Small electronics and appliance factories still fasten plastic housings by hand. It is slow, screws are left standing proud, and the worker waits while each part is fastened. A supplier of assembly equipment wants a benchtop automatic screwdriving machine to sell to them. It feeds and drives screws in one fixture while the worker loads the other. The supplier's technicians service it on the bench and don't want to teach every screw position again afterwards.

The screws are M2.5 with 5 mm pan heads, some of them stainless. Each part must also be pressed home. Dropped screws must not jam the machine, and a power cut must not let its head fall onto the work.

The maker has sheet-metal, welding, turning, milling and assembly shops. It buys castings, mouldings, forgings, extrusions, gears, springs, printed parts, grinding, plating, painting and electronics.

| Need | Target or limit |
|---|---|
| Volume | 200 machines a year |
| Space at any position, without plugs | 750 wide, 800 deep, 750 mm high |
| Mass | 80 kg at most |
| Fixtures | two, 100 x 200 mm each, every point reachable |
| Fixture and part together | up to 40 mm high |
| Load per fixture, with parts | 8 kg |
| Speed | 600 mm/s level, 300 mm/s vertical |
| Repeatability | ±0.1 mm |
| Cycle | 3 s a screw or less |
| Driving torque | up to 0.6 N m |
| Screw standing 1.5 mm proud | reported |
| Pressing | 100 N on each part, on the fixture's centre line |
| Supply | 230 V, 500 W; air at 0.5 MPa |
| Emergency stop | ISO 13850 |
| Works cost | 4,500 euros |

## Design

Heights are above the bench. Depths (y) run back from the machine's front edge.

**1. What the loads ask for**

A loaded table weighs at most 10.5 kg, of which 8 kg is fixture and parts. At 6 m/s² it needs 10.5 x 6 = 63 N. At 600 mm/s it carries ½ x 10.5 x 0.6² = 1.9 J into its end stop. The head with its vertical axis weighs about 5.5 kg. Driving a screw pushes up on it with some 55 N.

**2. Two tables under a fixed gantry**

The head moves across and up; each fixture moves fore and aft on its own table.
- One table for both fixtures would carry 16 kg. That needs 96 N for the payload alone, and it would stop loading while the machine fastens.
- A bridge travelling over fixed fixtures would sweep over the worker's hands.
- A jointed arm would need gearboxes, which the cost aim won't bear.

The tables run at 162 mm either side of centre, with the screw presenter between them. For loading, a table's centre stands at y = 185. To bring the front nest under its press it must reach y = 561. That is 376 mm, so the usable stroke is 400 mm. Across, 560 mm between the columns less a 70 mm carriage and two 5 mm buffers leaves 480 mm, of which 476 mm are used.

**3. One belt drive, used four times**

A ball screw of 10 mm lead would turn at 3,600 rpm for 600 mm/s, too fast for a stepper. A 20-tooth pulley of 3 mm pitch moves the belt 60 mm a turn, so 600 rpm is enough and no gearbox is needed. All four axes share pulley, idler, belt clamp and motor plate, which serves the cost.

| Axis | Holding force | Rated at full speed | Needed |
|---|---|---|---|
| Each table | 1.3 N m / 9.55 mm = 136 N | 85 N | 63 N plus friction |
| Across | 1.8 N m / 9.55 mm = 188 N | 120 N | 5.5 kg x 10 m/s² = 55 N plus friction |
| Vertical | 136 N | 100 N | at the lowest point, 55 N driving + 40 N balance springs - 20 N weight = 75 N plus friction |

A bridge on the motor plate carries a second bearing at the shaft's tip, so the pulley runs between bearings. Two polyurethane buffers, 250 N/mm together, stop a loaded table in 3.9 mm.

**4. Rails close to the belt**

Each table bed is a 6063 extrusion with two 12 mm profile rails and the belt in a channel between them. In normal work the press loads them most. With 132 N on the rear nest, 91 mm from the carriage's centre, and blocks 60 mm apart, it puts 132 x 91 / 60 / 2 + 132 / 4 = 133 N on one block. Running into the buffers is harder: 8 kg x 93 m/s², some 60 mm above them, puts 8 x 93 x 60 / 60 / 2 = 372 N on a block. Such a block bears about 3,900 N at rest, so both are small.

**5. A chassis that is light but milled true**

A solid steel base plate, 620 x 665 x 20 mm, would weigh 65 kg by itself. Instead a 3 mm floor, 8 mm cheeks and two 40 mm box sections are welded together. The four bed pads and the column seats are milled after welding, so weld distortion doesn't reach the axes. Columns and beam are aluminium extrusions, located by dowels.

**6. A head that gives way**

An open-loop stepper can't feel how hard it pushes. The driver therefore floats 12 mm on a small rail against two springs. They give 2 x 0.82 x 18 = 30 N; with the driver's weight, less the nozzle's spring, the bit presses with about 35 N at first and 50 N when the screw is home. An inductive sensor switches at 10 mm of float. The taught depth uses 9 mm, so a screw left 1 mm high trips it.

Stainless screws rule out a magnetic bit, so vacuum holds the screw in a sprung nozzle.

Two balance springs take the place of a brake. Each gives about 0.14 N/mm, so the pair carries the 2 kg slide at 70 mm of stretch. The nozzle then rests near 241 mm, above the 235 mm that the highest work reaches. Let go at its top, 271 mm, it first swings lower than the work unless friction and motor drag reach 0.28 x (30 - 6) / 2 = 3.4 N. If they don't, it needs a damper or a brake.

**7. Presses on the columns**

A 20 mm cylinder with an 8 mm through rod gives 264 mm² x 0.5 MPa = 132 N. Its arm sits on a bracket bolted to the column, so this force doesn't act directly on the beam that guides the head. At the arm screw nearest the cylinder, 132 N x 84 mm on at least 26 x 12 mm gives 18 MPa; 6061-T6 yields at about 240 MPa.

The raised pad stands 45 mm above the table, and its 30 mm stroke takes it down to 15 mm. The nest's floor stands 8 + 11 = 19 mm above the table, so even flat work is pressed. A 20 mm stroke would end at 25 mm and miss work less than 6 mm thick.

**8. Covers that come off under a standing gantry**

The steel shell is parted across the deck at the columns' front. One half slides forward and one back, once the side screws are out and the presenter, the slot covers' ends and the table chains are unscrewed from the deck. Beds, gantry and taught screw positions stay; only the pickup point is set again. A 3 mm kerb round each deck slot, with a cover above it, keeps dropped screws out.

**9. Leads, hoses and stopping**

The head's leads climb inside the left column and cross in an energy chain; each table has its own chain. The stop button drops a safety relay. Two contactors in series then cut the motors' 36 V and the screwdriver's mains, and the presses rise.

**Making, at 200 a year**
- *Sheet and plate:* laser-cut and folded where needed. Changes cost no tooling.
- *Beds, beam, columns, long covers:* extruded. The beds alone use 2 x 200 x 0.546 = 218 m a year, and the die forms the deep belt channel. Rail seats are milled.
- *Carriages, tables, most brackets:* milled from 6061. Casting tools would not pay at 200 to 400 pieces.
- *Nozzle parts:* turned, with the fits that must run true cut in one chucking.
- *Fixtures:* milled phenolic laminate.
- *Bought:* rails, motors, belts, servo screwdriver, presenter, cylinders, chains, controls and supplies.

**Assembly and service**
1. Weld, mill and coat the chassis; fit feet and dowels.
2. Fit the left column, push the finished cross axis into it by its dowels, and close with the right column.
3. Fit relay, contactors, valves and the electrical tray, which enters from below.
4. Bolt on the two table axes, built at the bench; wire the base and slide on the shells.
5. Add kerbs, saddles, covers, tables, fixtures, presenter and presses.
6. Mount vertical axis, driver and nozzle; lay the cross chain and hoses, fit head cover and rear panel, then home and teach.

**Check against the brief**

| Target | Verdict |
|---|---|
| Space | Met without the guards, which must be kept within the limits too: about 660 x 719 x 667 mm, with air regulator and the cross chain's loop at its furthest |
| Mass | Met without the guards: first estimate 64 kg; the detailed parts add up to about 71 kg, which leaves 9 kg for them |
| Fixtures | Met: 114 x 228 mm, all within the bit's reach: 162 + 57 = 219 of 238 mm across; table centre at 318 ± 114 = 204 to 432, within 185 to 585 mm |
| Height of work | Met: 45 mm under the raised press |
| 8 kg load | Met for drive force (63 N plus friction, of 85 N) and rail load (372 of 3,900 N) |
| Speeds | To be tested at full load |
| Repeatability | Machine alone: to be tested; one microstep is 60 / 6,400 = 0.009 mm. At the screw hole: not met until the nests grip the work |
| Cycle | To be tested; moves and driving add up to about 2.5 s for a screw of six turns |
| Torque | Met: 0.6 N m rated |
| Proud screw | To be tested after teaching; set for 1 mm |
| Pressing | Met at every nest: 132 N, about 110 N after seal friction. The pad reaches from 45 down to 15 mm above the table, and work in a nest tops out between 19 and 40 mm |
| Supply | 230 V and 0.5 MPa met; 500 W to be tested. The supplies can give 350 + 100 + 120 = 570 W, so the load must first be added up and capped |
| Emergency stop | Circuit provided; to be tested. With its 36 V cut a moving table coasts, so a braked stop has to be worked out |
| Power cut, dropped screws | To be tested |
| Works cost | Not costed; served by shared belt drives, steppers and tool-free sheet parts. To be costed with the guards before release |

**Trade-offs I accept**
- The steppers have no encoders, so a lost step shows only at the next homing.
- The cross chain's loop passes the right side by 37 mm at the end of travel.

**What I don't accept**

Only the program keeps the head from coming down on the presenter; an interlock is still to be designed.

The nests leave 0.1 mm of play round the work, on top of the machine's own error. At the screw hole that alone uses up the ±0.1 mm. The nests must grip the work, unless the buyer means the machine alone; that is still to be asked.

The tables have no guard. Before release, guards must enclose tables, head, presses and the cross chain's loop, with a door at each loading place that stays locked until its table stands still there. While it is open, that table and its press must be held, and a sliding screen beside the presenter must part the worker's hands from the head; all this adds to the works cost. The model doesn't yet have any of these: the guards' frame, the doors with their locks, the screen and the hold on table and press still have to be worked out within the space limits.

A light curtain would stand too close. At 6 m/s² a table takes 0.6 / 6 = 0.1 s to stop, in which a hand at 2 m/s covers 200 mm. The depth limit leaves 800 - 719 + 185 - 114 = 152 mm in front of the fixture.

design.py (build123d, millimetres) builds the pieces and their assembly, and ends with product, the parts list, where each made piece names the folder of its shop programs. Its other words: bodies: what moves as one, the first standing still; joins: how the copies of a body hold; joints: a tree, each at 0 in the pose drawn; stops: copies that meet at the end of a range; couples: gears, screws, belts and cables; springs: their two ends; cables: drawn only; order: each copy with the way it comes from, and how far; show: about six seconds of the product at work; slings: cloth or cord fast to two bodies; carries: the load of its use; yearly: how many are made in a year; spec: the ratings, loads, sizes and flows of such a product; drives: what moves each axis; tools: tool points with their payload. Part 1 of 5:

FILE: design.py
"""Twin-table benchtop screwdriving robot: a fixed gantry with X and Z over two Y tables."""

import math
from contextlib import contextmanager

from build123d import *


UP, DOWN, LEFT, RIGHT, FRONT, BACK = (0, 0, 1), (0, 0, -1), (-1, 0, 0), (1, 0, 0), (0, -1, 0), (0, 1, 0)
SIDES = (-1, 1)
CUT = Mode.SUBTRACT

# Threads and screw heads
PITCH = {3: 0.5, 4: 0.7, 5: 0.8, 6: 1.0, 8: 1.25}
CLEARANCE = {3: 3.4, 4: 4.5, 5: 5.5, 6: 6.6, 8: 9}
COUNTERBORE = {3: 6, 4: 8, 5: 10, 6: 11}
COUNTERSINK = {3: 6.8, 4: 9.1, 5: 11.3}
CLINCH_HOLE = {3: 4.2, 4: 5.4}
STANDOFF_HOLE = {3: 4.2, 4: 7.1}
STUD_HOLE = 4  # self-clinching M4 earth studs; the paint is masked off round each
PRESS_FIT, BEARING_FIT = 0.02, 0.01  # the seats for dowels are reamed, and those for bearings bored, so much under size
SLOT_RUN, SLOT_PLAY, LEAD_IN = 2, 0.02, 0.3  # a dowel's slot: its play along and across, and the chamfer at its mouth
EDGE_BREAK = 0.2  # brushed off the large sheets' cut edges and the profiles' ends, and countersunk on the columns' open holes

# Base
HALF_WIDTH, DEPTH = 310, 665
UNDERSIDE, KNEE, DECK = 20, 47, 162
CONSOLE_ANGLE = 57
CONSOLE_RUN = (DECK - KNEE) / math.tan(math.radians(CONSOLE_ANGLE))
CONSOLE_LENGTH = (DECK - KNEE) / math.sin(math.radians(CONSOLE_ANGLE))
SHEET, BEND_R = 1.5, 1.5
INSIDE = HALF_WIDTH - SHEET - 0.2  # what lies between the shell's sides
RECESS_HALF, RECESS_DEPTH, PORT_Z, PORT_X = 86, 13, 36.5, 44
PORT_SCREWS, PORT_EARTH = [(x, 25) for x in (-72, 0, 72)], (18, 25)
SERIAL_HOLES = [(-12.5, 0), (12.5, 0)]  # D-sub 9
BUTTON_X, STOP_X, BUTTON_UP, SCREEN_UP = (-220, -132, 108, 188), 268, 89, 81
FEET = [(x, y) for x in (-270, 270) for y in (95, 630)]
SEAM = 0.5  # between the shell's two parts, and round the columns
LUG, LUG_Y, LUG_PITCH, LUG_Z = (36, 14, 5), (101, 630), 20, 30

# Chassis
FLOOR_T = 3
FLOOR = UNDERSIDE + FLOOR_T
CHEEK_T, CHEEK_Y, CHEEK_TOP = 6, (125, 600), DECK - SHEET  # the deck lies on the cheeks and on two ribs
CHEEK_PLATE = 8  # it is milled down to CHEEK_T where the column stands
SEAT_R, SEAT_FOOT, SEAT_RUN_OUT = 25, FLOOR + 3, 20  # the seat's corners are the face mill's; it ends above the floor, and so far beside the column
CHEEK_NOTCH, CHEEK_NOTCH_R = SEAT_FOOT + 2, 3  # the top of the notch under the seat, in which the face mill runs out
BEARER, BEARER_WALL, BEARER_R = 40, 3, 4
BEARER_Y, BEARER_TOP, PAD_T = (150, 460), 100, 8
DECK_RIB_T, DECK_RIB_LEG, DECK_RIB_ARCH = 8, 28, 146
CABLE_WINDOW = (511, 82, 50, 40)  # y, z, length, height, through cheek and column

# Gantry
COLUMN_T, COLUMN_D, COLUMN_Y, TOP = 30, 120, 435, 500
INNER = HALF_WIDTH - COLUMN_T
COLUMN_FOOT = FLOOR + 0.5  # the floor runs on under the columns and closes them
COLUMN_WALL, COLUMN_SKIN, MOTOR_ROOM = 9, 4.5, 12
COLUMN_BOLTS = [(y, 145) for y in (450, 495, 540)] + [(y, 50) for y in (510, 540)]
COLUMN_DOWELS = [(450, 50), (518, 145)]
SEAT_Y = (COLUMN_Y - SEAT_RUN_OUT, COLUMN_Y + COLUMN_D + SEAT_RUN_OUT)
COLUMN_SPARE_Z = (220, 308, 396)
CAP_SCREWS = [(4.5, 12), (4.5, 108)]
BEAM_H, BEAM_Z, X_SEAT = 80, 460, 450
BEAM_BOLTS = [(y, BEAM_Z + z) for y in (456, 484) for z in (-33.5, 33.5)]
BEAM_DOWELS = [(470, z) for _, z in BEAM_BOLTS[:2]]
POST_T, X_COVER_H, X_COVER_T, X_COVER_SCREW = 8, 68, 4, (298, 25)

# Belt axes. In an axis's own frame x runs from the motor to the idler, and z = 0 is the rails' seat
BLOCK_TOP, BLOCK_THREAD, RAIL_PITCH, RAIL_W = 13, 3.5, 25, 12
DATUM_H = 1.5  # each seat is milled so deep, which leaves a shoulder that its rail is pushed against
SHORT_BLOCK, LONG_BLOCK = (34.7, 15), (45.4, 20)  # MGN12C and MGN12H: length, hole pitch
TEETH, BELT_PITCH, BELT_W, BELT_T, PULLEY_R = 20, 3, 15, 1.3, 9.17
TURN_PER_MM = 360 / (TEETH * BELT_PITCH)
BELT_LENGTH = {"X": 1125, "Y": 981, "Z": 582}  # endless HTD 3M belts
CENTRES = {name: (length - TEETH * BELT_PITCH) / 2 for name, length in BELT_LENGTH.items()}
CHANNEL_W, CHANNEL_D, WEB = 30, 22, 6
BELT_LIFT = 11  # middle of the belt above the face that carries the idler
MOTOR, MOTOR_HOLES, MOTOR_PILOT, MOTOR_FLANGE = 57, 47.14, 38.1, 5.5  # NEMA 23
PLATE_T, PLATE_SCREWS, PLATE_END, SHAFT_L = 5, (38, 56), 64, 36
# A bridge on the motor's plate carries a second bearing at the shaft's tip, so that the pulley runs between bearings: of a belt's
# 185 N the bridge takes 125 and the motor 60. A screw draws the bridge outward and tensions the belt: 95 N a run on X, 70 N on Y and Z.
BRIDGE_POST, BRIDGE_HALF, BRIDGE_ROOF, TIP_BEARING = (-MOTOR / 2, -18), 11, WEB + BELT_LIFT + 9.5, (8, 14, 4)  # MR148
BRIDGE_SCREWS = [(sum(BRIDGE_POST) / 2, s * 6.5) for s in SIDES]
TENSION_X, TENSION_Z, TENSION_LUG, TENSION_LUG_SCREWS = -39, 6, (8, 24, 11), [(0, -8), (0, 8)]
CLAMP_H, CLAMP_SCREWS = 32, (-4.5, 4.5)
# The controller keeps each axis OVERTRAVEL off its buffers. These stand out by BUFFER; each pair on X and Y gives 250 N/mm, and stops
# a loaded table (1.9 J) in 3.9 mm and the head (1 J) in 2.8 mm. The flag, its screws and the belt clamp have room for the whole of BUFFER.
OVERTRAVEL, BUFFER, BUFFER_D, BUFFER_L, BUFFER_Z = 2, 5, 8, 12, 18.2
X_BUFFER_Y, Y_BUFFER_Y = 22, 27
FLAG_Y, FLAG_Z, FLAG_REACH = (-13, -6.5), 17, 11.5
FLAG_RECESS, FLAG_RECESS_R = 3, 7.5  # the flag's foot and screws lie sunk in the ends of the X and Y carriages; Z's sensor stands so far behind its stop
SENSOR_Z, SENSOR_HOLES, SENSOR_LEAD = 15, [(-9, -8.5), (-9, 8.5)], 19
LEAD_HOLE, LEAD_BUSH_L = 12, 8  # passes a sensor lead's plug; a split bush closes it

X_TRAVEL, X_NOW, X_GAUGE, X_RAIL, X_PULLEY = 480, 39, 22, 558, 266
X_IDLER, X_TENSION_Y = CENTRES["X"] - X_PULLEY, X_SEAT + CHANNEL_D - TENSION_Z
X_CARRIAGE, X_BLOCKS, X_RIB = 70, (-17.5, 17.5), 30
X_SENSOR_Y = 6  # sensor and flag lie above the beam's middle, so that the flag's screws go in between those of the blocks
HEAD_BOLTS = [(x, z) for x in (-17, 17) for z in (-42, 42)]
HEAD_DOWELS = [(0, -42), (0, 42)]

TABLE_X, Y_MID, Y_SEAT = 162, 365, BEARER_TOP + PAD_T + WEB + CHANNEL_D
Y_TRAVEL, Y_NOW, Y_GAUGE, Y_RAIL, Y_PULLEY = 404, 200, 28, 508, -230  # the stroke brings each nest under the bit and under its press
Y_IDLER = Y_PULLEY + CENTRES["Y"]
Y_CARRIAGE, Y_BLOCKS = 96, (-30, 30)
Y_STOP = (Y_TRAVEL + Y_CARRIAGE) / 2 + BUFFER
END_BLOCK, BED_HALF, BED_BOLT = 18, 57, 50
END_SCREWS, DECK_SCREWS = [(9, -34), (9, 34)], [(12, -21), (12, 21)]
RIB_HALF, RIB_TOP, RIB_SLOT = 14, 31, (32, 2 * Y_STOP + 2)
SADDLE_SCREWS = [(x, y) for x in (-34, 34) for y in (-7, 7)]

Z_SEAT, Z_NOW, Z_RANGE, Z_GAUGE = 412, 465, (-86, 18), 28
Z_RAIL, Z_RAIL_MID, Z_PULLEY = 155, Z_NOW + sum(Z_RANGE) / 2, 613
Z_IDLER = Z_PULLEY - CENTRES["Z"]
Z_PLATE, Z_PLATE_T = (90.7, 337, 662), 8
GUARD_T, GUARD_SCREWS = 2, (-11, 11)
RISER, RISER_H, RISER_DOWELS = 46, 22, (-16, 16)
Z_STOPS = (Z_NOW + Z_RANGE[0] - RISER / 2 - BUFFER, Z_NOW + Z_RANGE[1] + RISER / 2 + BUFFER)
Z_STOP_SCREWS, Z_SENSOR_X, Z_SENSOR_Z = [(-7, -7), (-7, 7)], -24, Z_STOPS[1] + FLAG_RECESS
Z_SLIDE_T, Z_SLIDE_FOOT, Z_TONGUE = 10, 295, 48
SPRING_POSTS, SPRING_LIFT = (495, 650), 29.5

# Tables
TABLE_HALF, SADDLE_Z, TABLE_Z, TABLE_T, TABLE_L, TABLE_SHIFT = 58, 164, 185, 10, 180, 20
TABLE_SCREWS = [(x, y) for x in (-51, 51) for y in (-35, 35)]
FIXTURE_SCREWS, FIXTURE_DOWELS = [(x, y) for x in (-47, 47) for y in (-36, 36)], [(-47, 0), (47, -12)]  # the fixture goes on one way only
SOLE_T, NEST, NEST_Y, NEST_DEPTH, NEST_PLAY = 8, (114, 228, 24), (-71, 0, 71), 13, 0.1
PART_SENSOR_Y = 78  # under the rear nest, which is loaded last
PART_WINDOW_X, PART_EYE = -7, 7  # the fixture's window, and how far the sensor's eye lies from its screw, away from its lead
PART_SENSOR_X = {s: PART_WINDOW_X + s * PART_EYE for s in SIDES}  # its screw on the left and on the right table: the lead points at the chain
Y_COVER_W, Y_COVER_TOP, Y_COVER_T, Y_COVER_HALF, Y_COVER_SCREW = 80, 181, 5, Y_STOP + DECK_SCREWS[0][0], (25, 8)
PLINTH_T, COVER_END_OUT = 3, 8

# Chains: width, height, pitch (which is also the bend radius), links in the lower and in the upper run
X_CHAIN, X_CHAIN_Y, X_CHAIN_BEND, TRAY_T = (36, 22, 33, 14, 4), 494, 208, 3
Y_CHAIN, Y_CHAIN_X, Y_CHAIN_BEND = (34, 18, 23, 15, 6), 255, 153
CHAIN_WALL, CHAIN_HOLES = 1.3, (7, 19)  # holes from each end
CHAIN_TRAY, CHAIN_TRAY_SCREWS = (-272, 278), (-150, 50, 250)
X_CHAIN_LOW = TOP + TRAY_T
X_CHAIN_TOP = X_CHAIN_LOW + X_CHAIN[1] + 2 * X_CHAIN[2]
X_BRACKET_T, Y_BRACKET_T = 6, 3
X_BRACKET_SCREWS = [(37.5, X_CHAIN_TOP + z) for z in (5, 15)]
CAP_WINDOW, CAP_WINDOW_AT = (17, 38), (-17.5, X_CHAIN_Y - COLUMN_Y)

# Head
HEAD_W, HEAD_Y, HEAD_Z, HEAD_ROOF, HEAD_R, HEAD_T = 95, 360, (335, 667), 485, 16, 2
HEAD_SCREW_Z = (353, 630)
BIT_Y, NOZZLE_TIP = 318, 255
DRIVER, DRIVER_Z, DRIVER_H, DRIVER_HOLES = 50, 354, 107, 19
FLOAT_Y, FLOAT_T, FLOAT_TOP, FLOAT_TRAVEL = 352, 6, 430, 12
FLOAT_BOLTS, FLOAT_RAIL, FLOAT_BLOCK = [(-17.5, 305), (17.5, 305)], 337.5, 323
FLOAT_DOWELS = [(s * 9, FLOAT_BOLTS[0][1]) for s in SIDES]
FLOAT_ROD, FLOAT_STOP, FLOAT_SENSOR = (18, 347.5), 10, (-9.5, 379)
FLAT_SENSOR, FLOAT_EYE = (24, 8, 4.5), 4  # the middle of the float sensor's active face lies so far above its lower end
FLOAT_FLAG_W, FLOAT_FLAG_T, FLOAT_FLAG_TAIL = 8, 1.5, 4.5  # the tail is what lies below its screw
FLOAT_GAP, FLOAT_TRIP = 1.5, 10  # from flag to sensor, and the float's travel that brings the flag's edge to the active face's middle
SHELF_T, NOZZLE_TRAVEL = 11, 6
ADAPTER_Z, SLEEVE_Z, PORT_LIFT, PORT_SEAT = 320, 285, 20, 8.6

# Presses and presenter
PRESS_Y, PRESS_Z, PRESS_STROKE, ARM_T, PRESS_FOOT, GUSSET_T = 490, 298, 30, 12, 10, 24  # the stroke takes the pad below the nests' floor
PRESS_BOLTS = [(y, z) for y in (-24, 24) for z in (-55, -9)]
ARM_BOLTS, CYLINDER_HOLES, CYLINDER_PORTS = (-34, -18), 12, (14, 44)
HOSE_HOLE, HOSE_HOLE_Z = 14, PRESS_Z + 16
PRESENTER_X, PRESENTER_Y, PRESENTER_PLATE_T = 5, BIT_Y - 9, 4
PRESENTER_SCREWS = [(x, y) for x in (-40, 40) for y in (25, 165)]
PRESENTER_GAUGE, PRESENTER_BOLT_Y = 62, (60, 170)
PRESENTER_BOLTS = [(s * PRESENTER_GAUGE, y) for s in SIDES for y in PRESENTER_BOLT_Y]
DECK_GROMMETS = [(-Y_CHAIN_X, 522), (Y_CHAIN_X, 522), (PRESENTER_X, 530)]

# Electrics and air
TRAY, TRAY_Y, TRAY_Z, TRAY_SHEET = (530, 256), 305, 32, 2
HATCH, HATCH_T = (560, 304), 2
HATCH_SCREWS = [(x, TRAY_Y + s * 142) for x in (-240, -80, 80, 240) for s in SIDES]
TRAY_TOP = TRAY_Z + TRAY_SHEET
TRAY_SCREWS = [(-138, 292), (-120, 420), (120, 420), (250, 285), (-250, 185), (5, 185)]
DRIVES = [(x, 366) for x in (-75, -25, 25, 75)]
DRIVE_SCREWS = [(x, y + s * 56) for x, y in DRIVES for s in SIDES]
UNITS = {  # place, size, hole pitches
    "Motor supply": ((-202, 302), (115, 215, 30), (50, 150)),
    "Logic supply": ((207, 364), (97, 129, 30), (33, 78)),
    "Driver controller": ((212, 226), (80, 90, 40), (60, 70)),
    "Motion card": ((-71, 232), (140, 90, 22), (120, 70)),
}
BOARD_AT, BOARD, BOARD_HOLES, BOARD_LIFT = (88, 232), (154, 96, 1.6), (144, 86), 10
BOARD_INPUTS = [(-56 + 12 * k, y) for y in (-41, 41) for k in range(9)]
BOARD_PLUGS = {"card": (-69, 0), "supply": (68, 24), "valves": (70, 5), "fan": (70, -11), "driver": (70, -24)}
CONTACTOR_AT, CONTACTOR, FRONT_EARTH, FRONT_EARTH_Z = (-230, 598), (45, 58, 65), (-255, 45), 70
RAIL_AT, MANIFOLD_AT, EJECTOR_AT, EARTH_AT = (-60, 590), (60, 565), (60, 612), (208, 625)
REAR_PANEL, REAR_Z = (480, 126), 89
REAR_SCREWS = [(x, z) for x in (-225, -75, 75, 225) for z in (-56.5, 56.5)]
SHELL_EARTH, REAR_EARTH, LOCK_WASHER = (262, 60), (170, 62), 0.5
FAN_X, INLET_X, INLET_HOLES, REGULATOR_X, REGULATOR_Z = 40, 207, [(0, -21), (0, 21)], 135, 100


def square(x, y):
    """The four corners of a hole pattern, from its half pitches."""
    return [(i * x, j * y) for i in SIDES for j in SIDES]


def level(points, z):
    return [(x, y, z) for x, y in points]


def shifted(points, dx, dy):
    return [(x + dx, y + dy) for x, y in points]


def rail_holes(length, pitch=RAIL_PITCH):
    count = (length - 10) // pitch + 1
    return [(k - (count - 1) / 2) * pitch for k in range(count)]


def block_holes(places, gauge, block):
    return [p for x in places for s in SIDES for p in shifted(square(block[1] / 2, 10), x, s * gauge)]


def unit_holes(name):
    (x, y), _, (a, b) = UNITS[name]
    return shifted(square(a / 2, b / 2), x, y)


# ---------------------------------------------------------------- features


def span(x0, x1, y0, y1, z0, z1, mode=Mode.ADD):
    with Locations(((x0 + x1) / 2, (y0 + y1) / 2, (z0 + z1) / 2)):
        Box(abs(x1 - x0), abs(y1 - y0), abs(z1 - z0), mode=mode)


def rod(d, points, way, length, mode=Mode.ADD):
    with Locations(*[Plane(origin=p, z_dir=way) for p in points]):
        Cylinder(d / 2, length, align=(Align.CENTER, Align.CENTER, Align.MIN), mode=mode)


def patch(x0, x1, y0, y1, radius=0, mode=Mode.ADD):
    with Locations(((x0 + x1) / 2, (y0 + y1) / 2)):
        if radius:
            RectangleRounded(abs(x1 - x0), abs(y1 - y0), radius, mode=mode)
        else:
            Rectangle(abs(x1 - x0), abs(y1 - y0), mode=mode)


def outline(points, mode=Mode.ADD):
    area = sum(a[0] * b[1] - b[0] * a[1] for a, b in zip(points, points[1:] + points[:1]))
    Polygon(*(points if area > 0 else points[::-1]), align=None, mode=mode)


def pierce(d, points):
    with Locations(*points):
        Circle(d / 2, mode=CUT)


def hole(points, way, d, depth, fit="drill", blind=False, recess=None, cone=0):
    """Holes that open toward `way`. fit: drill, tap, ream, or bore for a bearing's seat in the recess. recess: a counterbore's diameter and depth. cone: a countersink's diameter."""
    hang = dict(align=(Align.CENTER, Align.CENTER, Align.MAX), mode=CUT)

    def at(below):
        return Locations(*[Plane(origin=Vector(p) - Vector(way) * below, z_dir=way) for p in points])

    with at(0):
        Cylinder(d / 2, depth, **hang)
        if recess:
            Cylinder(recess[0] / 2, recess[1], **hang)
        if cone:
            mouth = recess[0] if recess else d
            Cone(mouth / 2, cone / 2, (cone - mouth) / 2, **hang)
    if blind:
        core, deep = pilot(d, depth, fit)
        with at(0):
            Cylinder(core / 2, deep, **hang)
        with at(deep):
            Cone(0, core / 2, 0.3 * core, **hang)


def pilot(d, depth, fit):
    """Diameter and depth of the drilling for a hole."""
    if fit == "tap":
        return d - PITCH[d], depth + 2 * PITCH[d]
    return (round(d - 0.2, 1), depth + 0.5) if fit == "ream" else (d, depth)


def tapped(m, points, way, depth, blind=True):
    hole(points, way, m, depth, "tap", blind)


def reamed(d, points, way, depth, blind=True):
    hole(points, way, d, depth, "ream", blind, cone=round(d + 0.6, 1))


def slotted(d, at, way, along, depth, blind=True):
    """A dowel's seat that is close across and free along, with a flat floor if it is blind."""
    mouth, wide = Plane(origin=at, x_dir=along, z_dir=way), d + SLOT_PLAY
    with BuildSketch(mouth) as slot:
        SlotCenterToCenter(SLOT_RUN, wide)
    with BuildPart() as room:
        extrude(slot.sketch, amount=-depth)
        with BuildSketch(mouth):
            SlotCenterToCenter(SLOT_RUN, wide + 2 * LEAD_IN)
        extrude(amount=-LEAD_IN, taper=45)
    add(room.part, mode=CUT)


def dowelled(d, pair, way, depth, blind=True):
    """Slip seats for a pair of dowels: a reamed hole for the first, and for the second a slot that points at it."""
    first, second = pair
    reamed(d, [first], way, depth, blind)
    slotted(d, second, way, (Vector(second) - Vector(first)).normalized(), depth, blind)


def cleared(m, points, way, depth):
    hole(points, way, CLEARANCE[m], depth)


def counterbored(m, points, way, depth, sunk):
    hole(points, way, CLEARANCE[m], depth, recess=(COUNTERBORE[m], sunk))


def countersunk(m, points, way, depth):
    hole(points, way, CLEARANCE[m], depth, cone=COUNTERSINK[m])


def break_edges(part, axis, openings=False, free=lambda at: True):
    """Breaks the free edges of a piece's two end faces along an axis. Round holes are covered by what they take, and stay as cut."""
    ends = part.faces().filter_by(axis).group_by(axis)
    rims = [face if openings else face.outer_wire() for face in ends[0] + ends[-1]]
    chamfer([edge for rim in rims for edge in rim.edges() if not edge.is_closed and free(edge.center())], EDGE_BREAK)


def turned(profile):
    """A round piece about z from its half section of (radius, z)."""
    with BuildPart() as part:
        with BuildSketch(Plane.XZ):
            outline(profile)
        revolve(axis=Axis.Z)
    return part.part


def k_factor(radius, t):
    return 0.38 if radius <= t else 0.43 if radius <= 3 * t else 0.5


def allowance(angle, radius=BEND_R, t=SHEET):
    return math.radians(abs(angle)) * (radius + k_factor(radius, t) * t)


def setback(angle, radius=BEND_R, t=SHEET):
    return (radius + t) * math.tan(math.radians(abs(angle)) / 2)


def fold(blank, t, bends, base, brushed=None):
    """Folds a flat blank. A bend is (start, end, angle, radius): the line where it begins, with its flange on the left.
    brushed tells for a point of the flat whether the edge there is broken; those that are welded stay square."""
    with BuildPart() as flat:
        extrude(blank, amount=t, dir=UP)
        if brushed:
            break_edges(flat, Axis.Z, openings=True, free=brushed)
    zones = []
    for start, end, angle, radius in bends:
        along, width = (Vector(end) - Vector(start)).normalized(), allowance(angle, radius, t)
        out = Vector(UP).cross(along)
        corners = [Vector(start), Vector(end), Vector(end) + out * width, Vector(start) + out * width]
        zones.append((Face(Wire.make_polygon(corners)), Vector(start), along, out, width, angle, radius))
    panels = blank.cut(*[zone[0] for zone in zones]).faces()

    def panel_at(point):
        return next(k for k, panel in enumerate(panels) if panel.is_inside(point))

    places, solids = {panel_at(Vector(base)): Location()}, []
    while zones:
        area, start, along, out, width, angle, radius = zone = zones.pop(0)
        strips = (blank & area).faces()
        parent = panel_at(strips[0].center() - out * (width / 2 + 0.1))
        if parent not in places:
            zones.append(zone)
            continue
        axis = Axis(start + Vector(UP) * (t + radius if angle > 0 else -radius), along if angle > 0 else -along)
        swing = Pos(axis.position) * Location((0, 0, 0), axis.direction, abs(angle)) * Pos(-axis.position - out * width)
        for strip in strips:
            reach = [(Vector(v) - start).dot(along) for v in strip.vertices()]
            a, b = start + along * min(reach), start + along * max(reach)
            section = Face(Wire.make_polygon([a, b, b + Vector(0, 0, t), a + Vector(0, 0, t)]))
            if corners := [v for v in section.vertices() if brushed and brushed(Vector(v))]:
                section = section.chamfer_2d(EDGE_BREAK, EDGE_BREAK, corners)
            solids.append(places[parent] * Solid.revolve(section, abs(angle), axis))
            places[panel_at(strip.center() + out * (width / 2 + 0.1))] = places[parent] * swing
    solids += [place * (Solid.extrude(panels[k], (0, 0, t)) & flat.part) for k, place in places.items()]
    return solids[0].fuse(*solids[1:]).clean()


# ---------------------------------------------------------------- chassis


def make_floor():
    with BuildPart() as part:
        with BuildSketch():
            patch(-INSIDE, INSIDE, SHEET + 0.3, DEPTH - SHEET - 0.3, 2)
            patch(-RECESS_HALF, RECESS_HALF, -5, RECESS_DEPTH, 1.5, CUT)
            pierce(CLEARANCE[8], FEET)
            with Locations((0, TRAY_Y)):  # the electrical tray comes out through here
                RectangleRounded(TRAY[0] + 6, TRAY[1] + 6, 3, mode=CUT)
            pierce(CLINCH_HOLE[4], HATCH_SCREWS)
            pierce(STUD_HOLE, [EARTH_AT, FRONT_EARTH])
            with Locations((0, 85)), GridLocations(14, 0, 21, 1):  # air intake
                SlotOverall(60, 5, rotation=90, mode=CUT)
        extrude(amount=FLOOR_T)
        break_edges(part, Axis.Z, openings=True)
        ends = [(x + s * 45, y) for x, y in (RAIL_AT, MANIFOLD_AT, EJECTOR_AT) for s in SIDES] + shifted([(0, -45), (0, 45)], *CONTACTOR_AT)
        tapped(3, level(PORT_SCREWS + ends, FLOOR_T), UP, FLOOR_T, blind=False)
    return part.part


def make_hatch():
    """Closes the floor from below and carries the electrical tray."""
    with BuildPart() as part:
        with BuildSketch():
            RectangleRounded(*HATCH, 6)
            pierce(CLEARANCE[4], shifted(HATCH_SCREWS, 0, -TRAY_Y))
            pierce(STANDOFF_HOLE[4], shifted(TRAY_SCREWS, 0, -TRAY_Y))
        extrude(amount=HATCH_T)
        break_edges(part, Axis.Z, openings=True)
    return part.part


def cheek_plate(side):
    """Lies flat, outer face up: x is the machine's y, reversed on the left, and y its z. The columns' seats are milled after welding, to the beam's length."""
    y, z, length, height = CABLE_WINDOW

    def along(*places):
        return [side * place for place in places]

    def face(points):
        return [(side * y, z) for y, z in points]

    with BuildPart() as part:
        with BuildSketch():
            patch(*along(*CHEEK_Y), FLOOR, CHEEK_TOP, 3)
            patch(*along(COLUMN_Y - CHEEK_NOTCH_R, COLUMN_Y + COLUMN_D + CHEEK_NOTCH_R), 0, CHEEK_NOTCH, CHEEK_NOTCH_R, CUT)
            patch(*along(y - length / 2, y + length / 2), z - height / 2, z + height / 2, 6, CUT)
            with Locations((side * 305, 92)), GridLocations(120, 0, 2, 1):
                RectangleRounded(100, 90, 15, mode=CUT)
            pierce(CLEARANCE[6], face(COLUMN_BOLTS))
        extrude(amount=CHEEK_PLATE)
        with BuildSketch(Plane.XY.offset(CHEEK_T)):
            patch(*along(*SEAT_Y), SEAT_FOOT, CHEEK_TOP + 2 * SEAT_R, SEAT_R)
        extrude(amount=CHEEK_PLATE - CHEEK_T, mode=CUT)
        hole(level(face(COLUMN_DOWELS), CHEEK_T), UP, 6 - PRESS_FIT, CHEEK_T, "ream")
    return part.part


def make_cheek():
    return cheek_plate(1)


def make_left_cheek():
    return cheek_plate(-1)


def make_bearer():
    with BuildPart() as part:
        with BuildSketch(Plane.YZ):
            RectangleRounded(BEARER, BEARER, BEARER_R)
            offset(amount=-BEARER_WALL, mode=CUT)
        extrude(amount=INNER - CHEEK_T, both=True)
        hole([(0, 0, -BEARER / 2)], DOWN, 6, BEARER_WALL)  # vent
    return part.part


def make_deck_rib():
    """Bridges the two bearers, and carries the deck and the presenter. Lies flat, as the cheek does."""
    half, bolts = DECK_RIB_LEG / 2, [PRESENTER_Y + y for y in PRESENTER_BOLT_Y]
    with BuildPart() as part:
        with BuildSketch():
            patch(BEARER_Y[0] - half, bolts[1] + 10, DECK_RIB_ARCH, CHEEK_TOP)
            for y in BEARER_Y:
                patch(y - half, y + half, BEARER_TOP, CHEEK_TOP)
        extrude(amount=DECK_RIB_T)
        tapped(4, [(y, CHEEK_TOP, DECK_RIB_T / 2) for y in bolts], BACK, 8)
    return part.part


def make_bed_pad():
    with BuildPart() as part:
        with BuildSketch():
            RectangleRounded(2 * BED_HALF + 6, 22, 3)
        extrude(amount=PAD_T)
        tapped(6, [(s * BED_BOLT, 0, PAD_T) for s in SIDES], UP, PAD_T, blind=False)
        reamed(6 - PRESS_FIT, [(0, 0, PAD_T)], UP, PAD_T, blind=False)
    return part.part


def make_shell_lug():
    """Stands on the floor's edge and takes two screws of the shell's side. Lies flat, as the cheek does."""
    length, high, t = LUG
    with BuildPart() as part:
        with BuildSketch():
            patch(-length / 2, length / 2, FLOOR, FLOOR + high, 1)
        extrude(amount=t)
        tapped(4, [(s * LUG_PITCH / 2, LUG_Z, t) for s in SIDES], UP, t, blind=False)
    return part.part


def flat_electrical_tray():
    w, d = TRAY[0] / 2, TRAY[1] / 2
    root = w - setback(90, 2, TRAY_SHEET)
    with BuildSketch() as blank:
        patch(-root - 14, root + 14, -d, d, 3)
        pierce(CLEARANCE[4], shifted(TRAY_SCREWS + [p for name in UNITS for p in unit_holes(name)], 0, -TRAY_Y))
        pierce(CLINCH_HOLE[4], shifted(DRIVE_SCREWS, 0, -TRAY_Y))
        pierce(STANDOFF_HOLE[3], shifted(square(BOARD_HOLES[0] / 2, BOARD_HOLES[1] / 2), BOARD_AT[0], BOARD_AT[1] - TRAY_Y))
    return blank.sketch, TRAY_SHEET, [((s * root, s * d), (s * root, -s * d), 90, 2) for s in SIDES], (0, 0)


def make_electrical_tray():
    with BuildPart() as part:
        add(fold(*flat_electrical_tray()))
    return part.part


def make_interface_board():
    with BuildPart() as part:
        with BuildSketch():
            Rectangle(*BOARD[:2])
            pierce(3.2, square(BOARD_HOLES[0] / 2, BOARD_HOLES[1] / 2))
        extrude(amount=BOARD[2])
    return part.part


# ---------------------------------------------------------------- shell

Y_CHAIN_END = Y_CHAIN_BEND + Y_CHAIN[2] * Y_CHAIN[3]
CHAIN_NUTS = [(s * Y_CHAIN_X, Y_CHAIN_END - k) for s in SIDES for k in CHAIN_HOLES]


# The shell is parted across the deck at the columns' front. Its two parts slide off to the front and to the rear, under the tables and with
# the gantry standing, and lay the Y axes and the electrical tray open from above
# Each corner seam is welded and ground flush; it is drawn with its root gap of 0.2
DECK_SIDE, DECK_DROP = HALF_WIDTH - setback(90), DECK - setback(90)
SEAM_END = 5  # the edges stay square so far past a seam's end, where the weld runs out


def down(z):
    """How far a height on a wall lies from the deck's edge, in the flat."""
    return allowance(90) + DECK_DROP - z


def shell_openings(end):
    """What both parts have: slots for the tables, and holes for the screws at that end of the machine."""
    front = end < 0
    with Locations(*[(s * TABLE_X, Y_MID) for s in SIDES]):
        RectangleRounded(*RIB_SLOT, 2, mode=CUT)
    pierce(CLEARANCE[4], [(s * TABLE_X + x, Y_MID + end * (Y_STOP + y)) for y, x in DECK_SCREWS for s in SIDES])
    pierce(CLEARANCE[4], [(x, y) for x, y in shifted(PRESENTER_BOLTS, PRESENTER_X, PRESENTER_Y) if (y < COLUMN_Y) == front])
    pierce(CLEARANCE[4], shifted(square(DECK_SIDE + down(LUG_Z), LUG_PITCH / 2), 0, LUG_Y[not front]))


def flat_shell():
    """Deck, console, skirt and sides from one blank."""
    knee_angle = 90 - CONSOLE_ANGLE
    brow, side, drop = CONSOLE_RUN + setback(CONSOLE_ANGLE), DECK_SIDE, DECK_DROP

    def console(up):
        return brow - allowance(CONSOLE_ANGLE) - (CONSOLE_LENGTH - setback(CONSOLE_ANGLE) - up)

    knee = console(setback(knee_angle))
    hem = knee - allowance(knee_angle) - (KNEE - setback(knee_angle) - UNDERSIDE)
    run = (brow + 1.6, COLUMN_Y - SEAM)
    with BuildSketch() as blank:
        patch(-side, side, brow, run[1])
        patch(-INSIDE, INSIDE, hem, brow)
        for s in SIDES:
            cheek = [(run[1], drop), (run[1], UNDERSIDE), (0, UNDERSIDE), (0, KNEE), (CONSOLE_RUN * (drop - KNEE) / (DECK - KNEE), drop)]
            outline([(s * (side + down(z)), y) for y, z in cheek])
            patch(s * side, s * (side + down(drop)), *run)
        shell_openings(-1)
        patch(-RECESS_HALF, RECESS_HALF, hem - 1, knee + 0.5, mode=CUT)
        patch(-60, 60, console(SCREEN_UP - 39), console(SCREEN_UP + 39), mode=CUT)  # 4.3 inch panel cut-out, 120 x 78
        pierce(19.2, [(x, console(BUTTON_UP)) for x in BUTTON_X])  # for 19 mm buttons
        pierce(22.3, [(STOP_X, console(BUTTON_UP))])  # IEC 60947-5-1, 22 mm
        pierce(STUD_HOLE, [(-side - down(FRONT_EARTH_Z), FRONT_EARTH[1])])
    bends = [((INSIDE, knee), (-INSIDE, knee), -knee_angle, BEND_R), ((INSIDE, brow), (-INSIDE, brow), -CONSOLE_ANGLE, BEND_R)]
    bends += [((s * side, run[s > 0]), (s * side, run[s < 0]), -90, BEND_R) for s in SIDES]
    return blank.sketch, SHEET, bends, (0, 250)


def make_shell():
    with BuildPart() as part:
        add(fold(*flat_shell(), brushed=lambda at: abs(at.X) < DECK_SIDE - SHEET or at.Y > CONSOLE_RUN + SEAM_END))
    return part.part


def flat_rear_shell():
    """The deck between and behind the columns, with its sides and the rear wall."""
    side, rear = DECK_SIDE, DEPTH - setback(90)
    run = (COLUMN_Y + COLUMN_D + SEAM, rear - 1.6)
    with BuildSketch() as blank:
        patch(SEAM - INNER, INNER - SEAM, COLUMN_Y, run[0])
        patch(-side, side, run[0], rear)
        patch(-INSIDE, INSIDE, rear, rear + down(UNDERSIDE))
        for s in SIDES:
            patch(s * (side + down(DECK_DROP)), s * (side + down(UNDERSIDE)), run[0], DEPTH)
            patch(s * side, s * (side + down(DECK_DROP)), *run)
        shell_openings(1)
        pierce(CLINCH_HOLE[4], [(x, rear + down(REAR_Z + z)) for x, z in REAR_SCREWS])
        pierce(CLINCH_HOLE[3], CHAIN_NUTS)
        pierce(12, DECK_GROMMETS)
        pierce(STUD_HOLE, [(SHELL_EARTH[0], rear + down(SHELL_EARTH[1]))])
        patch(-225, 225, rear + down(REAR_Z + 48), rear + down(REAR_Z - 48), 5, CUT)  # service opening
    bends = [((s * side, run[s > 0]), (s * side, run[s < 0]), -90, BEND_R) for s in SIDES]
    bends += [((-INSIDE, rear), (INSIDE, rear), -90, BEND_R)]
    return blank.sketch, SHEET, bends, (0, 600)


def make_rear_shell():
    with BuildPart() as part:
        add(fold(*flat_rear_shell(), brushed=lambda at: abs(at.X) < DECK_SIDE - SHEET or at.Y < DEPTH - SEAM_END))
    return part.part


def flat_port_panel():
    root, middle, foot = RECESS_HALF - BEND_R, PORT_Z - FLOOR, setback(90)
    wing = root + allowance(90) + RECESS_DEPTH - BEND_R - SHEET - 0.3
    with BuildSketch() as blank:
        patch(-root + 2, root - 2, foot - allowance(90) - 16, 38, 2)
        patch(-wing, wing, foot + 0.5, KNEE - FLOOR - 1.5)
        patch(PORT_X - 11, PORT_X + 11, middle - 6.5, middle + 6.5, mode=CUT)  # rocker switch
        patch(-PORT_X - 9, -PORT_X + 9, middle - 5, middle + 5, 2, CUT)  # D-sub 9
        pierce(CLEARANCE[3], shifted(SERIAL_HOLES, -PORT_X, middle))
        for d, points in ((CLEARANCE[3], PORT_SCREWS), (STUD_HOLE, [PORT_EARTH])):
            pierce(d, [(x, foot - allowance(90) - (y - RECESS_DEPTH - foot)) for x, y in points])
    ends = (foot + 0.5, KNEE - FLOOR - 1.5)
    bends = [((root - 2, foot), (2 - root, foot), -90, BEND_R)] + [((s * root, ends[s > 0]), (s * root, ends[s < 0]), 90, BEND_R) for s in SIDES]
    return blank.sketch, SHEET, bends, (0, 15)


def make_port_panel():
    with BuildPart() as part:
        add(fold(*flat_port_panel()))
    return part.part


def make_rear_panel():
    """Lies flat, outer face up, so that x is reversed."""
    with BuildPart() as part:
        with BuildSketch():
            RectangleRounded(*REAR_PANEL, 4)
            pierce(CLEARANCE[4], REAR_SCREWS + shifted(square(35.75, 35.75), -FAN_X, 0))  # 80 mm fan
            for k in range(-4, 5):
                with Locations((-FAN_X, 8 * k)):
                    SlotOverall(2 * math.sqrt(38**2 - (8 * k) ** 2), 4.5, mode=CUT)
            patch(-INLET_X - 15.3, -INLET_X + 15.3, -14.3, 14.3, 1, CUT)  # IEC 60320 C14 filter inlet
            pierce(CLEARANCE[3], shifted(INLET_HOLES, -INLET_X, 0))
            pierce(STUD_HOLE, [(-REAR_EARTH[0], REAR_EARTH[1] - REAR_Z)])
            pierce(13, [(-REGULATOR_X, REGULATOR_Z - REAR_Z)])
            pierce(CLEARANCE[4], [(-REGULATOR_X + s * 14, REGULATOR_Z - REAR_Z) for s in SIDES])
        extrude(amount=SHEET)
        break_edges(part, Axis.Z, openings=True)
    return part.part


# ---------------------------------------------------------------- gantry


def column_section(side):
    """x from the inner face outward, y from the front face."""
    with BuildSketch() as section:
        patch(0, side * COLUMN_T, 0, COLUMN_D, 1)
        patch(side * COLUMN_WALL, side * (COLUMN_T - COLUMN_SKIN), COLUMN_WALL, COLUMN_D - COLUMN_SKIN, 2, CUT)
        for x in (0, side * COLUMN_T):
            for y in (38, 96):  # sight lines
                outline([(x - 0.7, y), (x, y - 0.7), (x + 0.7, y), (x, y + 0.7)], CUT)
    return section.sketch


def column(side):
    inward, outward, end = (-side, 0, 0), (side, 0, 0), TOP - SHEET
    y, z, length, height = CABLE_WINDOW

    def face(points, x=0):
        return [(side * x, y - COLUMN_Y, z) for y, z in points]

    with BuildPart() as part:
        extrude(Plane.XY.offset(COLUMN_FOOT) * column_section(side), amount=end - COLUMN_FOOT, dir=UP)
        break_edges(part, Axis.Z)
        with BuildSketch(Plane.YZ):
            with Locations((y - COLUMN_Y, z)):
                RectangleRounded(length + 4, height + 4, 8)
        extrude(amount=COLUMN_WALL + 3, dir=outward, mode=CUT)
        if side < 0:  # the X motor and its bridge reach in here
            with BuildSketch(Plane.YZ):
                patch(41, COLUMN_D - COLUMN_SKIN, BEAM_Z - 29, BEAM_Z + 29, 3.5)
                patch(11, 50, BEAM_Z - 13.5, BEAM_Z + 13.5, 3.5)
            extrude(amount=MOTOR_ROOM, dir=outward, mode=CUT)
        tapped(6, face(COLUMN_BOLTS), inward, COLUMN_WALL, blind=False)
        dowelled(6, face(COLUMN_DOWELS[::-1]), inward, COLUMN_WALL, blind=False)
        dowelled(5, face(BEAM_DOWELS[::-1]), inward, COLUMN_WALL, blind=False)
        tapped(5, face(shifted(PRESS_BOLTS, PRESS_Y, PRESS_Z)), inward, COLUMN_WALL, blind=False)
        hole(face([(PRESS_Y, HOSE_HOLE_Z)]), inward, HOSE_HOLE, COLUMN_WALL)
        cleared(5, face(BEAM_BOLTS), inward, COLUMN_WALL)
        hole(face(BEAM_BOLTS, COLUMN_T), outward, 9, COLUMN_SKIN, cone=9 + 2 * EDGE_BREAK)
        hole(face([(X_TENSION_Y, BEAM_Z)], COLUMN_T), outward, CLEARANCE[4], COLUMN_SKIN, cone=COUNTERSINK[4] if side < 0 else CLEARANCE[4] + 2 * EDGE_BREAK)  # the left one takes the tension screw
        tapped(4, [(side * (X_COVER_SCREW[0] - INNER), 0, BEAM_Z + s * X_COVER_SCREW[1]) for s in SIDES], FRONT, COLUMN_WALL, blind=False)
        hole([(side * 9, 0, z) for z in COLUMN_SPARE_Z], FRONT, 3, 6, "tap", blind=True, cone=3 + 2 * EDGE_BREAK)
        tapped(3, [(side * x, y, end) for x, y in CAP_SCREWS], UP, 6)
        if side < 0:
            tapped(3, [(x, 0, BEAM_Z + X_SENSOR_Y + z) for x, z in SENSOR_HOLES], FRONT, 5.5)
            hole([(-SENSOR_LEAD, 0, BEAM_Z + X_SENSOR_Y)], FRONT, LEAD_HOLE, COLUMN_WALL)
    return part.part


def make_left_column():
    return column(-1)


def make_right_column():
    return column(1)


def column_cap(side):
    with BuildPart() as part:
        with BuildSketch():
            patch(0, side * COLUMN_T, 0, COLUMN_D, 1)
            pierce(CLEARANCE[3], [(side * x, y) for x, y in CAP_SCREWS])
            if side < 0:  # way down for the head's cables
                with Locations(CAP_WINDOW_AT):
                    RectangleRounded(*CAP_WINDOW, 3, mode=CUT)
        extrude(amount=SHEET)
    return part.part


def make_left_column_cap():
    return column_cap(-1)


def make_right_column_cap():
    return column_cap(1)


def motor_slots(pulley):
    """Room for the pulley and its bridge, and the slots in which the motor's plate slides."""
    with BuildSketch() as slots:
        patch(pulley - 33, pulley + 16.5, -13.5, 13.5, 5.5)
        with Locations(*[(pulley + x, 0) for x in PLATE_SCREWS]):
            SlotOverall(10.5, 4.5)
    return slots.sketch


X_CHAIN_END = X_CHAIN_BEND - X_CHAIN[2] * X_CHAIN[3]
X_CHAIN_SCREWS = [X_CHAIN_END + k for k in CHAIN_HOLES]


def beam_section():
    half, web, rear = BEAM_H / 2, -CHANNEL_D - WEB, X_SEAT - COLUMN_Y - COLUMN_D
    with BuildSketch() as section:
        patch(-half, half, rear, 11, 1)
        patch(-half + 2.5, half - 2.5, DATUM_H, 12, mode=CUT)
        patch(-CHANNEL_W / 2, CHANNEL_W / 2, -CHANNEL_D, DATUM_H + 1, 0.5, CUT)
        patch(-half + 3, half - 3, rear + 3, web - 12, 2, CUT)
        patch(-29, 29, web - 14, web, 0.5, CUT)
        for s in SIDES:
            patch(s * 18, s * 29, -CHANNEL_D, -9, 2, CUT)
    return section.sketch


def make_beam():
    floor = -CHANNEL_D
    with BuildPart() as part:
        extrude(Plane.YZ * beam_section(), amount=INNER, both=True)
        break_edges(part, Axis.X)
        span(-INNER, INNER, -X_GAUGE - RAIL_W / 2, X_GAUGE + RAIL_W / 2, 0, DATUM_H, CUT)
        extrude(Plane.XY.offset(floor) * motor_slots(-X_PULLEY), amount=WEB, dir=DOWN, mode=CUT)
        tapped(3, [(x, s * X_GAUGE, 0) for x in rail_holes(X_RAIL) for s in SIDES], UP, 9, blind=False)
        tapped(5, [(X_IDLER, 0, floor)], UP, WEB, blind=False)
        tapped(3, [(x, BEAM_H / 2, X_SEAT - X_CHAIN_Y) for x in (*CHAIN_TRAY_SCREWS, *X_CHAIN_SCREWS)], BACK, 3, blind=False)
        for s in SIDES:
            tapped(5, [(s * INNER, z - BEAM_Z, X_SEAT - y) for y, z in BEAM_BOLTS], (s, 0, 0), 13)
            reamed(5 - PRESS_FIT, [(s * INNER, z - BEAM_Z, X_SEAT - y) for y, z in BEAM_DOWELS], (s, 0, 0), 7)
    return part.part


def x_cover_section():
    with BuildSketch() as section:
        patch(-X_COVER_H / 2, X_COVER_H / 2, 0, X_COVER_T)
        fillet(section.vertices().group_by(Axis.Y)[-1], 3)
    return section.sketch


def make_x_cover():
    with BuildPart() as part:
        extrude(Plane.YZ * x_cover_section(), amount=HALF_WIDTH, both=True)
        break_edges(part, Axis.X)
        countersunk(4, level(square(*X_COVER_SCREW), X_COVER_T), UP, X_COVER_T)
    return part.part


def make_cover_post():
    """Carries one end of the X cover and two buffers, and leaves room for the home sensor."""
    room = X_SENSOR_Y + 12.5
    with BuildPart() as part:
        with BuildSketch():
            patch(0, COLUMN_T, -BEAM_H / 2, BEAM_H / 2, 1)
            patch(-5, 26, -room, room, 3, CUT)
        extrude(amount=POST_T)
        cleared(4, [(X_COVER_SCREW[0] - INNER, s * X_COVER_SCREW[1], POST_T) for s in SIDES], UP, POST_T)
        tapped(3, [(0, s * X_BUFFER_Y, BUFFER_Z - X_SEAT + COLUMN_Y) for s in SIDES], LEFT, 6)
    return part.part


def chain_tray_section():
    with BuildSketch() as section:
        patch(-22, 22, 0, 9, 0.5)
        patch(-19.5, 19.5, TRAY_T, 12, 0.5, CUT)
    return section.sketch


def make_chain_tray():
    with BuildPart() as part:
        extrude(Plane.YZ.offset(CHAIN_TRAY[0]) * chain_tray_section(), amount=CHAIN_TRAY[1] - CHAIN_TRAY[0], dir=RIGHT)
        break_edges(part, Axis.X)
        countersunk(3, [(x, 0, TRAY_T) for x in CHAIN_TRAY_SCREWS], UP, TRAY_T)
        cleared(3, [(x, 0, TRAY_T) for x in X_CHAIN_SCREWS], UP, TRAY_T)
    return part.part


def buffer_notches(half, y, deck):
    """The buffers reach so far into a carriage's ends, and have room to bulge."""
    with BuildSketch(Plane.XY.offset(BLOCK_TOP)) as notches, Locations(*square(half, y)):
        RectangleRounded(2 * (BUFFER_L - BUFFER), BUFFER_D + 4, 2.6)
    return extrude(notches.sketch, amount=deck - BLOCK_TOP, mode=Mode.PRIVATE)


def flag_recess(half, y, top):
    """Takes the flag's foot and its screws' heads, in the end of a carriage that meets the home sensor. y is the place of the flag's vane."""
    r = FLAG_RECESS_R
    with BuildSketch(Plane.XY.offset(BLOCK_TOP)) as recess:
        patch(-half - 2 * r, FLAG_RECESS - half, y + FLAG_Y[0] - 4 - r, y + r, r)
    return extrude(recess.sketch, amount=top - BLOCK_TOP, mode=Mode.PRIVATE)

def make_x_carriage():
    """Its two ribs pass above and below the X cover."""
    half, deck = X_CARRIAGE / 2, BLOCK_TOP + 8
    with BuildPart() as part:
        span(-half, half, -48, 48, BLOCK_TOP, deck)
        for s in SIDES:
            span(-half, half, s * 36, s * 48, deck, X_RIB)
        add(buffer_notches(half, X_BUFFER_Y, deck), mode=CUT)
        add(flag_recess(half, X_SENSOR_Y, deck), mode=CUT)
        counterbored(3, level(block_holes(X_BLOCKS, X_GAUGE, SHORT_BLOCK), deck), UP, 8, 3)
        counterbored(4, [(x, 0, deck) for x in CLAMP_SCREWS], UP, 8, 4.2)
        tapped(5, level(HEAD_BOLTS, X_RIB), UP, 10)
        reamed(5 - PRESS_FIT, level(HEAD_DOWELS, X_RIB), UP, 7)
        tapped(3, [(FLAG_RECESS - half, X_SENSOR_Y + y, FLAG_Z) for y in FLAG_Y], LEFT, 4.8)
    return part.part


# ---------------------------------------------------------------- pieces that the belt axes share


def make_motor_plate():
    with BuildPart() as part:
        with BuildSketch():
            patch(-MOTOR / 2, PLATE_END, -MOTOR / 2, MOTOR / 2, 3)
            pierce(MOTOR_PILOT + 0.3, [(0, 0)])  # NEMA 23 pilot
        extrude(amount=PLATE_T)
        tapped(4, level(square(MOTOR_HOLES / 2, MOTOR_HOLES / 2) + [(x, 0) for x in PLATE_SCREWS], PLATE_T), UP, PLATE_T, blind=False)
        tapped(3, level(BRIDGE_SCREWS, PLATE_T), UP, PLATE_T, blind=False)
    return part.part


BRIDGE_TOP = BRIDGE_ROOF + TIP_BEARING[2]
BRIDGE_BOSS = 15.6  # it is the bearing's shoulder, and passes between the X blocks


def make_bearing_bridge():
    """z = 0 lies on the motor's plate. Its screws are tightened with the bearing on the shaft, which centres it."""
    (rear, front), (_, seat, wide), lip = BRIDGE_POST, TIP_BEARING, 1.2
    with BuildPart() as part:
        span(rear, front, -BRIDGE_HALF, BRIDGE_HALF, 0, BRIDGE_ROOF)
        span(rear, 10, -BRIDGE_HALF, BRIDGE_HALF, BRIDGE_ROOF, BRIDGE_TOP)
        rod(BRIDGE_BOSS, [(0, 0, BRIDGE_TOP)], UP, lip)
        hole([(0, 0, BRIDGE_ROOF)], DOWN, seat - 2, wide + lip, "bore", recess=(seat - BEARING_FIT, wide), cone=seat + 0.6)
        counterbored(3, level(BRIDGE_SCREWS, BRIDGE_TOP), UP, BRIDGE_TOP, 5)
        tapped(4, [(rear, 0, WEB + TENSION_Z)], LEFT, front - rear, blind=False)
    return part.part


def make_tension_lug():
    """Takes the head of the tension screw on Y and Z."""
    t, wide, high = TENSION_LUG
    with BuildPart() as part:
        span(-t / 2, t / 2, -wide / 2, wide / 2, 0, high)
        cleared(3, level(TENSION_LUG_SCREWS, high), UP, high)
        cleared(4, [(-t / 2, 0, TENSION_Z)], LEFT, t)
    return part.part


IDLER_L, IDLER_FLANGE, IDLER_RIM, IDLER_BORE, BEARING_W = 18, 11.5, 1, 13, 4
IDLER_SEAT, IDLER_SHOULDER = BEARING_W + 0.1, 11.5  # depth of each bearing's seat, and the bore between them
COLLAR_L, COLLAR_D, COLLAR_BORE, COLLAR_FOOT = 2, 7.5, 5.1, (12, 1.2)
SPACER_L, IDLER_WASHER_L = IDLER_L - 2 * BEARING_W, 4


def bush(length):
    with BuildPart() as part:
        rod(COLLAR_D, [(0, 0, 0)], UP, length)
        rod(COLLAR_BORE, [(0, 0, 0)], UP, length, CUT)
    return part.part


def make_idler_collar():
    """Its foot spreads the axle's load on the aluminium."""
    bore, r, (foot, t) = COLLAR_BORE / 2, COLLAR_D / 2, COLLAR_FOOT
    return turned([(bore, 0), (foot / 2, 0), (foot / 2, t), (r, t), (r, COLLAR_L), (bore, COLLAR_L)])


def make_idler_washer():
    """Keeps the axle screw's head on the bearing's inner ring."""
    return bush(IDLER_WASHER_L)


def make_idler_spacer():
    return bush(SPACER_L)


CLAMP_L, CLAMP_SLOT, CLAMP_HEEL, CLAMP_PLATE_T = 18, 15.7, -10.3, 2
CLAMP_BACK = -6  # the teeth of the belt's other run pass behind it
TOOTH_D, TOOTH_R = 1.75, PULLEY_R - 0.3  # HTD 3M: a tooth's width, and the radius of its centre
CLAMP_GROOVES = [((k - 2.5) * BELT_PITCH, TOOTH_R) for k in range(6)]
CLAMP_FACE = PULLEY_R + BELT_T - 0.1  # the plate squeezes the belt's back by 0.1
CLAMP_PLATE_SCREWS = [(x, -13.4) for x in CLAMP_SCREWS]


def make_belt_clamp():
    """Its plate presses six teeth of one run of the belt into its grooves."""
    foot = CLAMP_SLOT - CLAMP_H
    with BuildPart() as part:
        with BuildSketch(Plane.YZ):
            outline([(CLAMP_BACK, 0), (7.5, 0), (7.5, CLAMP_HEEL), (CLAMP_FACE, CLAMP_HEEL), (CLAMP_FACE, foot), (PULLEY_R, foot), (PULLEY_R, -CLAMP_H), (CLAMP_BACK, -CLAMP_H)])
        extrude(amount=CLAMP_L / 2, both=True)
        hole(level(CLAMP_GROOVES, -CLAMP_H), DOWN, TOOTH_D, CLAMP_SLOT, blind=True)
        tapped(4, [(x, 0, 0) for x in CLAMP_SCREWS], UP, 9.5)
        tapped(3, [(x, CLAMP_FACE, z) for x, z in CLAMP_PLATE_SCREWS], BACK, 7)
    return part.part


def make_clamp_plate():
    """Lies flat: y is the clamp's z."""
    with BuildPart() as part:
        with BuildSketch():
            patch(-CLAMP_L / 2, CLAMP_L / 2, -CLAMP_H, CLAMP_HEEL, 1)
            pierce(3.2, CLAMP_PLATE_SCREWS)
        extrude(amount=CLAMP_PLATE_T)
    return part.part


def flat_flag():
    root = -1.5
    with BuildSketch() as blank:
        patch(FLAG_Y[0] - 3.5, root - 1, -3.5, 3.5, 1)
        patch(root - 2, root + allowance(90, 1, 1) + FLAG_REACH - 2, -3.5, 0.5)
        pierce(CLEARANCE[3], [(y, 0) for y in FLAG_Y])
    return blank.sketch, 1, [((root, 0.5), (root, -3.5), 90, 1)], (-9.7, 0)


def make_flag():
    with BuildPart() as part:
        add(fold(*flat_flag()))
    return part.part


# ---------------------------------------------------------------- tables


def bed_section():
    with BuildSketch() as section:
        patch(-BED_HALF, BED_HALF, -CHANNEL_D - WEB, -CHANNEL_D, 0.5)
        for s in SIDES:
            patch(s * CHANNEL_W / 2, s * 42, -CHANNEL_D - 1, DATUM_H, 0.5)
            patch(s * 19, s * 37, -CHANNEL_D, -8, 2, CUT)
    return section.sketch


def make_y_bed():
    """Two dowels in the chassis' pads set it square to X; the front one stands in a slot."""
    floor, half, (front, rear) = -CHANNEL_D, Y_STOP + END_BLOCK, (Y_MID - y for y in BEARER_Y)
    with BuildPart() as part:
        extrude(Plane.YZ * bed_section(), amount=half, both=True)
        with BuildSketch():
            patch(-half, half, -BED_HALF, BED_HALF)
            for s in SIDES:
                patch(-Y_RAIL / 2, Y_RAIL / 2, s * (Y_GAUGE + RAIL_W / 2), s * BED_HALF, mode=CUT)
        extrude(amount=DATUM_H, mode=CUT)
        with BuildSketch(Plane.XY.offset(floor)):
            add(motor_slots(Y_PULLEY))
            with Locations((front, 0)):
                SlotOverall(8, 6.02)
        extrude(amount=-WEB, mode=CUT)
        reamed(6, [(rear, 0, floor)], UP, WEB, blind=False)
        tapped(3, [(x, s * Y_GAUGE, 0) for x in rail_holes(Y_RAIL) for s in SIDES], UP, 8, blind=False)
        tapped(4, [(s * (Y_STOP + x), y, 0) for x, y in END_SCREWS for s in SIDES], UP, 8, blind=False)
        tapped(5, [(Y_IDLER, 0, floor)], UP, WEB, blind=False)
        tapped(3, level(shifted(TENSION_LUG_SCREWS, Y_PULLEY + TENSION_X, 0), floor), UP, WEB, blind=False)
        cleared(6, [(x, s * BED_BOLT, floor) for x in (front, rear) for s in SIDES], UP, WEB)
    return part.part


END_BLOCK_H = DECK - SHEET - Y_SEAT


def make_end_block():
    """Stops the Y carriage, carries the deck, and takes the home sensor."""
    with BuildPart() as part:
        span(0, END_BLOCK, -42, 42, 0, END_BLOCK_H)
        span(0, END_BLOCK, -14, 14, SENSOR_Z, END_BLOCK_H, CUT)
        span(0, END_BLOCK, -BRIDGE_HALF - 1.5, BRIDGE_HALF + 1.5, 0, 3.5, CUT)
        counterbored(4, level(END_SCREWS, END_BLOCK_H), UP, END_BLOCK_H, END_BLOCK_H - 13)
        tapped(4, level(DECK_SCREWS, END_BLOCK_H), UP, 10)
        tapped(3, [(-x, y, SENSOR_Z) for x, y in SENSOR_HOLES], UP, 6)
        tapped(3, [(0, s * Y_BUFFER_Y, BUFFER_Z) for s in SIDES], LEFT, 6)
    return part.part


def make_y_carriage():
    """Its rib stands up through the slot in the deck."""
    half, deck = Y_CARRIAGE / 2, BLOCK_TOP + 9
    with BuildPart() as part:
        span(-half, half, -43, 43, BLOCK_TOP, deck)
        span(-half, half, -RIB_HALF + 0.03, RIB_HALF - 0.03, deck, RIB_TOP)
        add(buffer_notches(half, Y_BUFFER_Y, deck), mode=CUT)
        add(flag_recess(half, 0, RIB_TOP), mode=CUT)
        counterbored(3, level(block_holes(Y_BLOCKS, Y_GAUGE, SHORT_BLOCK), deck), UP, 9, 4)
        counterbored(4, [(x, 0, RIB_TOP) for x in CLAMP_SCREWS], UP, RIB_TOP - BLOCK_TOP, 10)
        tapped(5, level(SADDLE_SCREWS, RIB_TOP), UP, RIB_TOP - BLOCK_TOP, blind=False)
        tapped(3, [(FLAG_RECESS - half, y, FLAG_Z) for y in FLAG_Y], LEFT, 4.8)
    return part.part


def make_y_plinth():
    with BuildPart() as part:
        with BuildSketch():
            RectangleRounded(Y_COVER_W, 2 * (Y_COVER_HALF + COVER_END_OUT), 2)
            RectangleRounded(*RIB_SLOT, 2, mode=CUT)
            pierce(CLEARANCE[4], square(DECK_SCREWS[1][1], Y_COVER_HALF))
        extrude(amount=PLINTH_T)
    return part.part


SADDLE_FLOOR = 8


def make_saddle():
    """Passes between the plinth and the Y cover, and carries the table on its two cheeks."""
    half, high = Y_CARRIAGE / 2, TABLE_Z - SADDLE_Z
    with BuildPart() as part:
        span(-TABLE_HALF, TABLE_HALF, -half, half, 0, high)
        span(-44, 44, -half, half, SADDLE_FLOOR, high, CUT)
        span(-Y_COVER_W / 2 - 1.5, Y_COVER_W / 2 + 1.5, -half, half, 0, DECK + PLINTH_T + 1 - SADDLE_Z, CUT)
        span(-RIB_HALF - 0.02, RIB_HALF + 0.02, -half, half, 0, Y_SEAT + RIB_TOP - SADDLE_Z, CUT)
        countersunk(5, [(y, x, SADDLE_FLOOR) for x, y in SADDLE_SCREWS], UP, SADDLE_FLOOR)
        tapped(5, level(TABLE_SCREWS, high), UP, 13)
    return part.part


def y_cover_section():
    half = Y_COVER_W / 2
    with BuildSketch() as section:
        patch(-half, half, -8, 0)
        fillet(section.vertices().group_by(Axis.Y)[-1], 2.5)
        patch(-half + 2.5, half - 2.5, -12, -Y_COVER_T, 0.5, CUT)
    return section.sketch
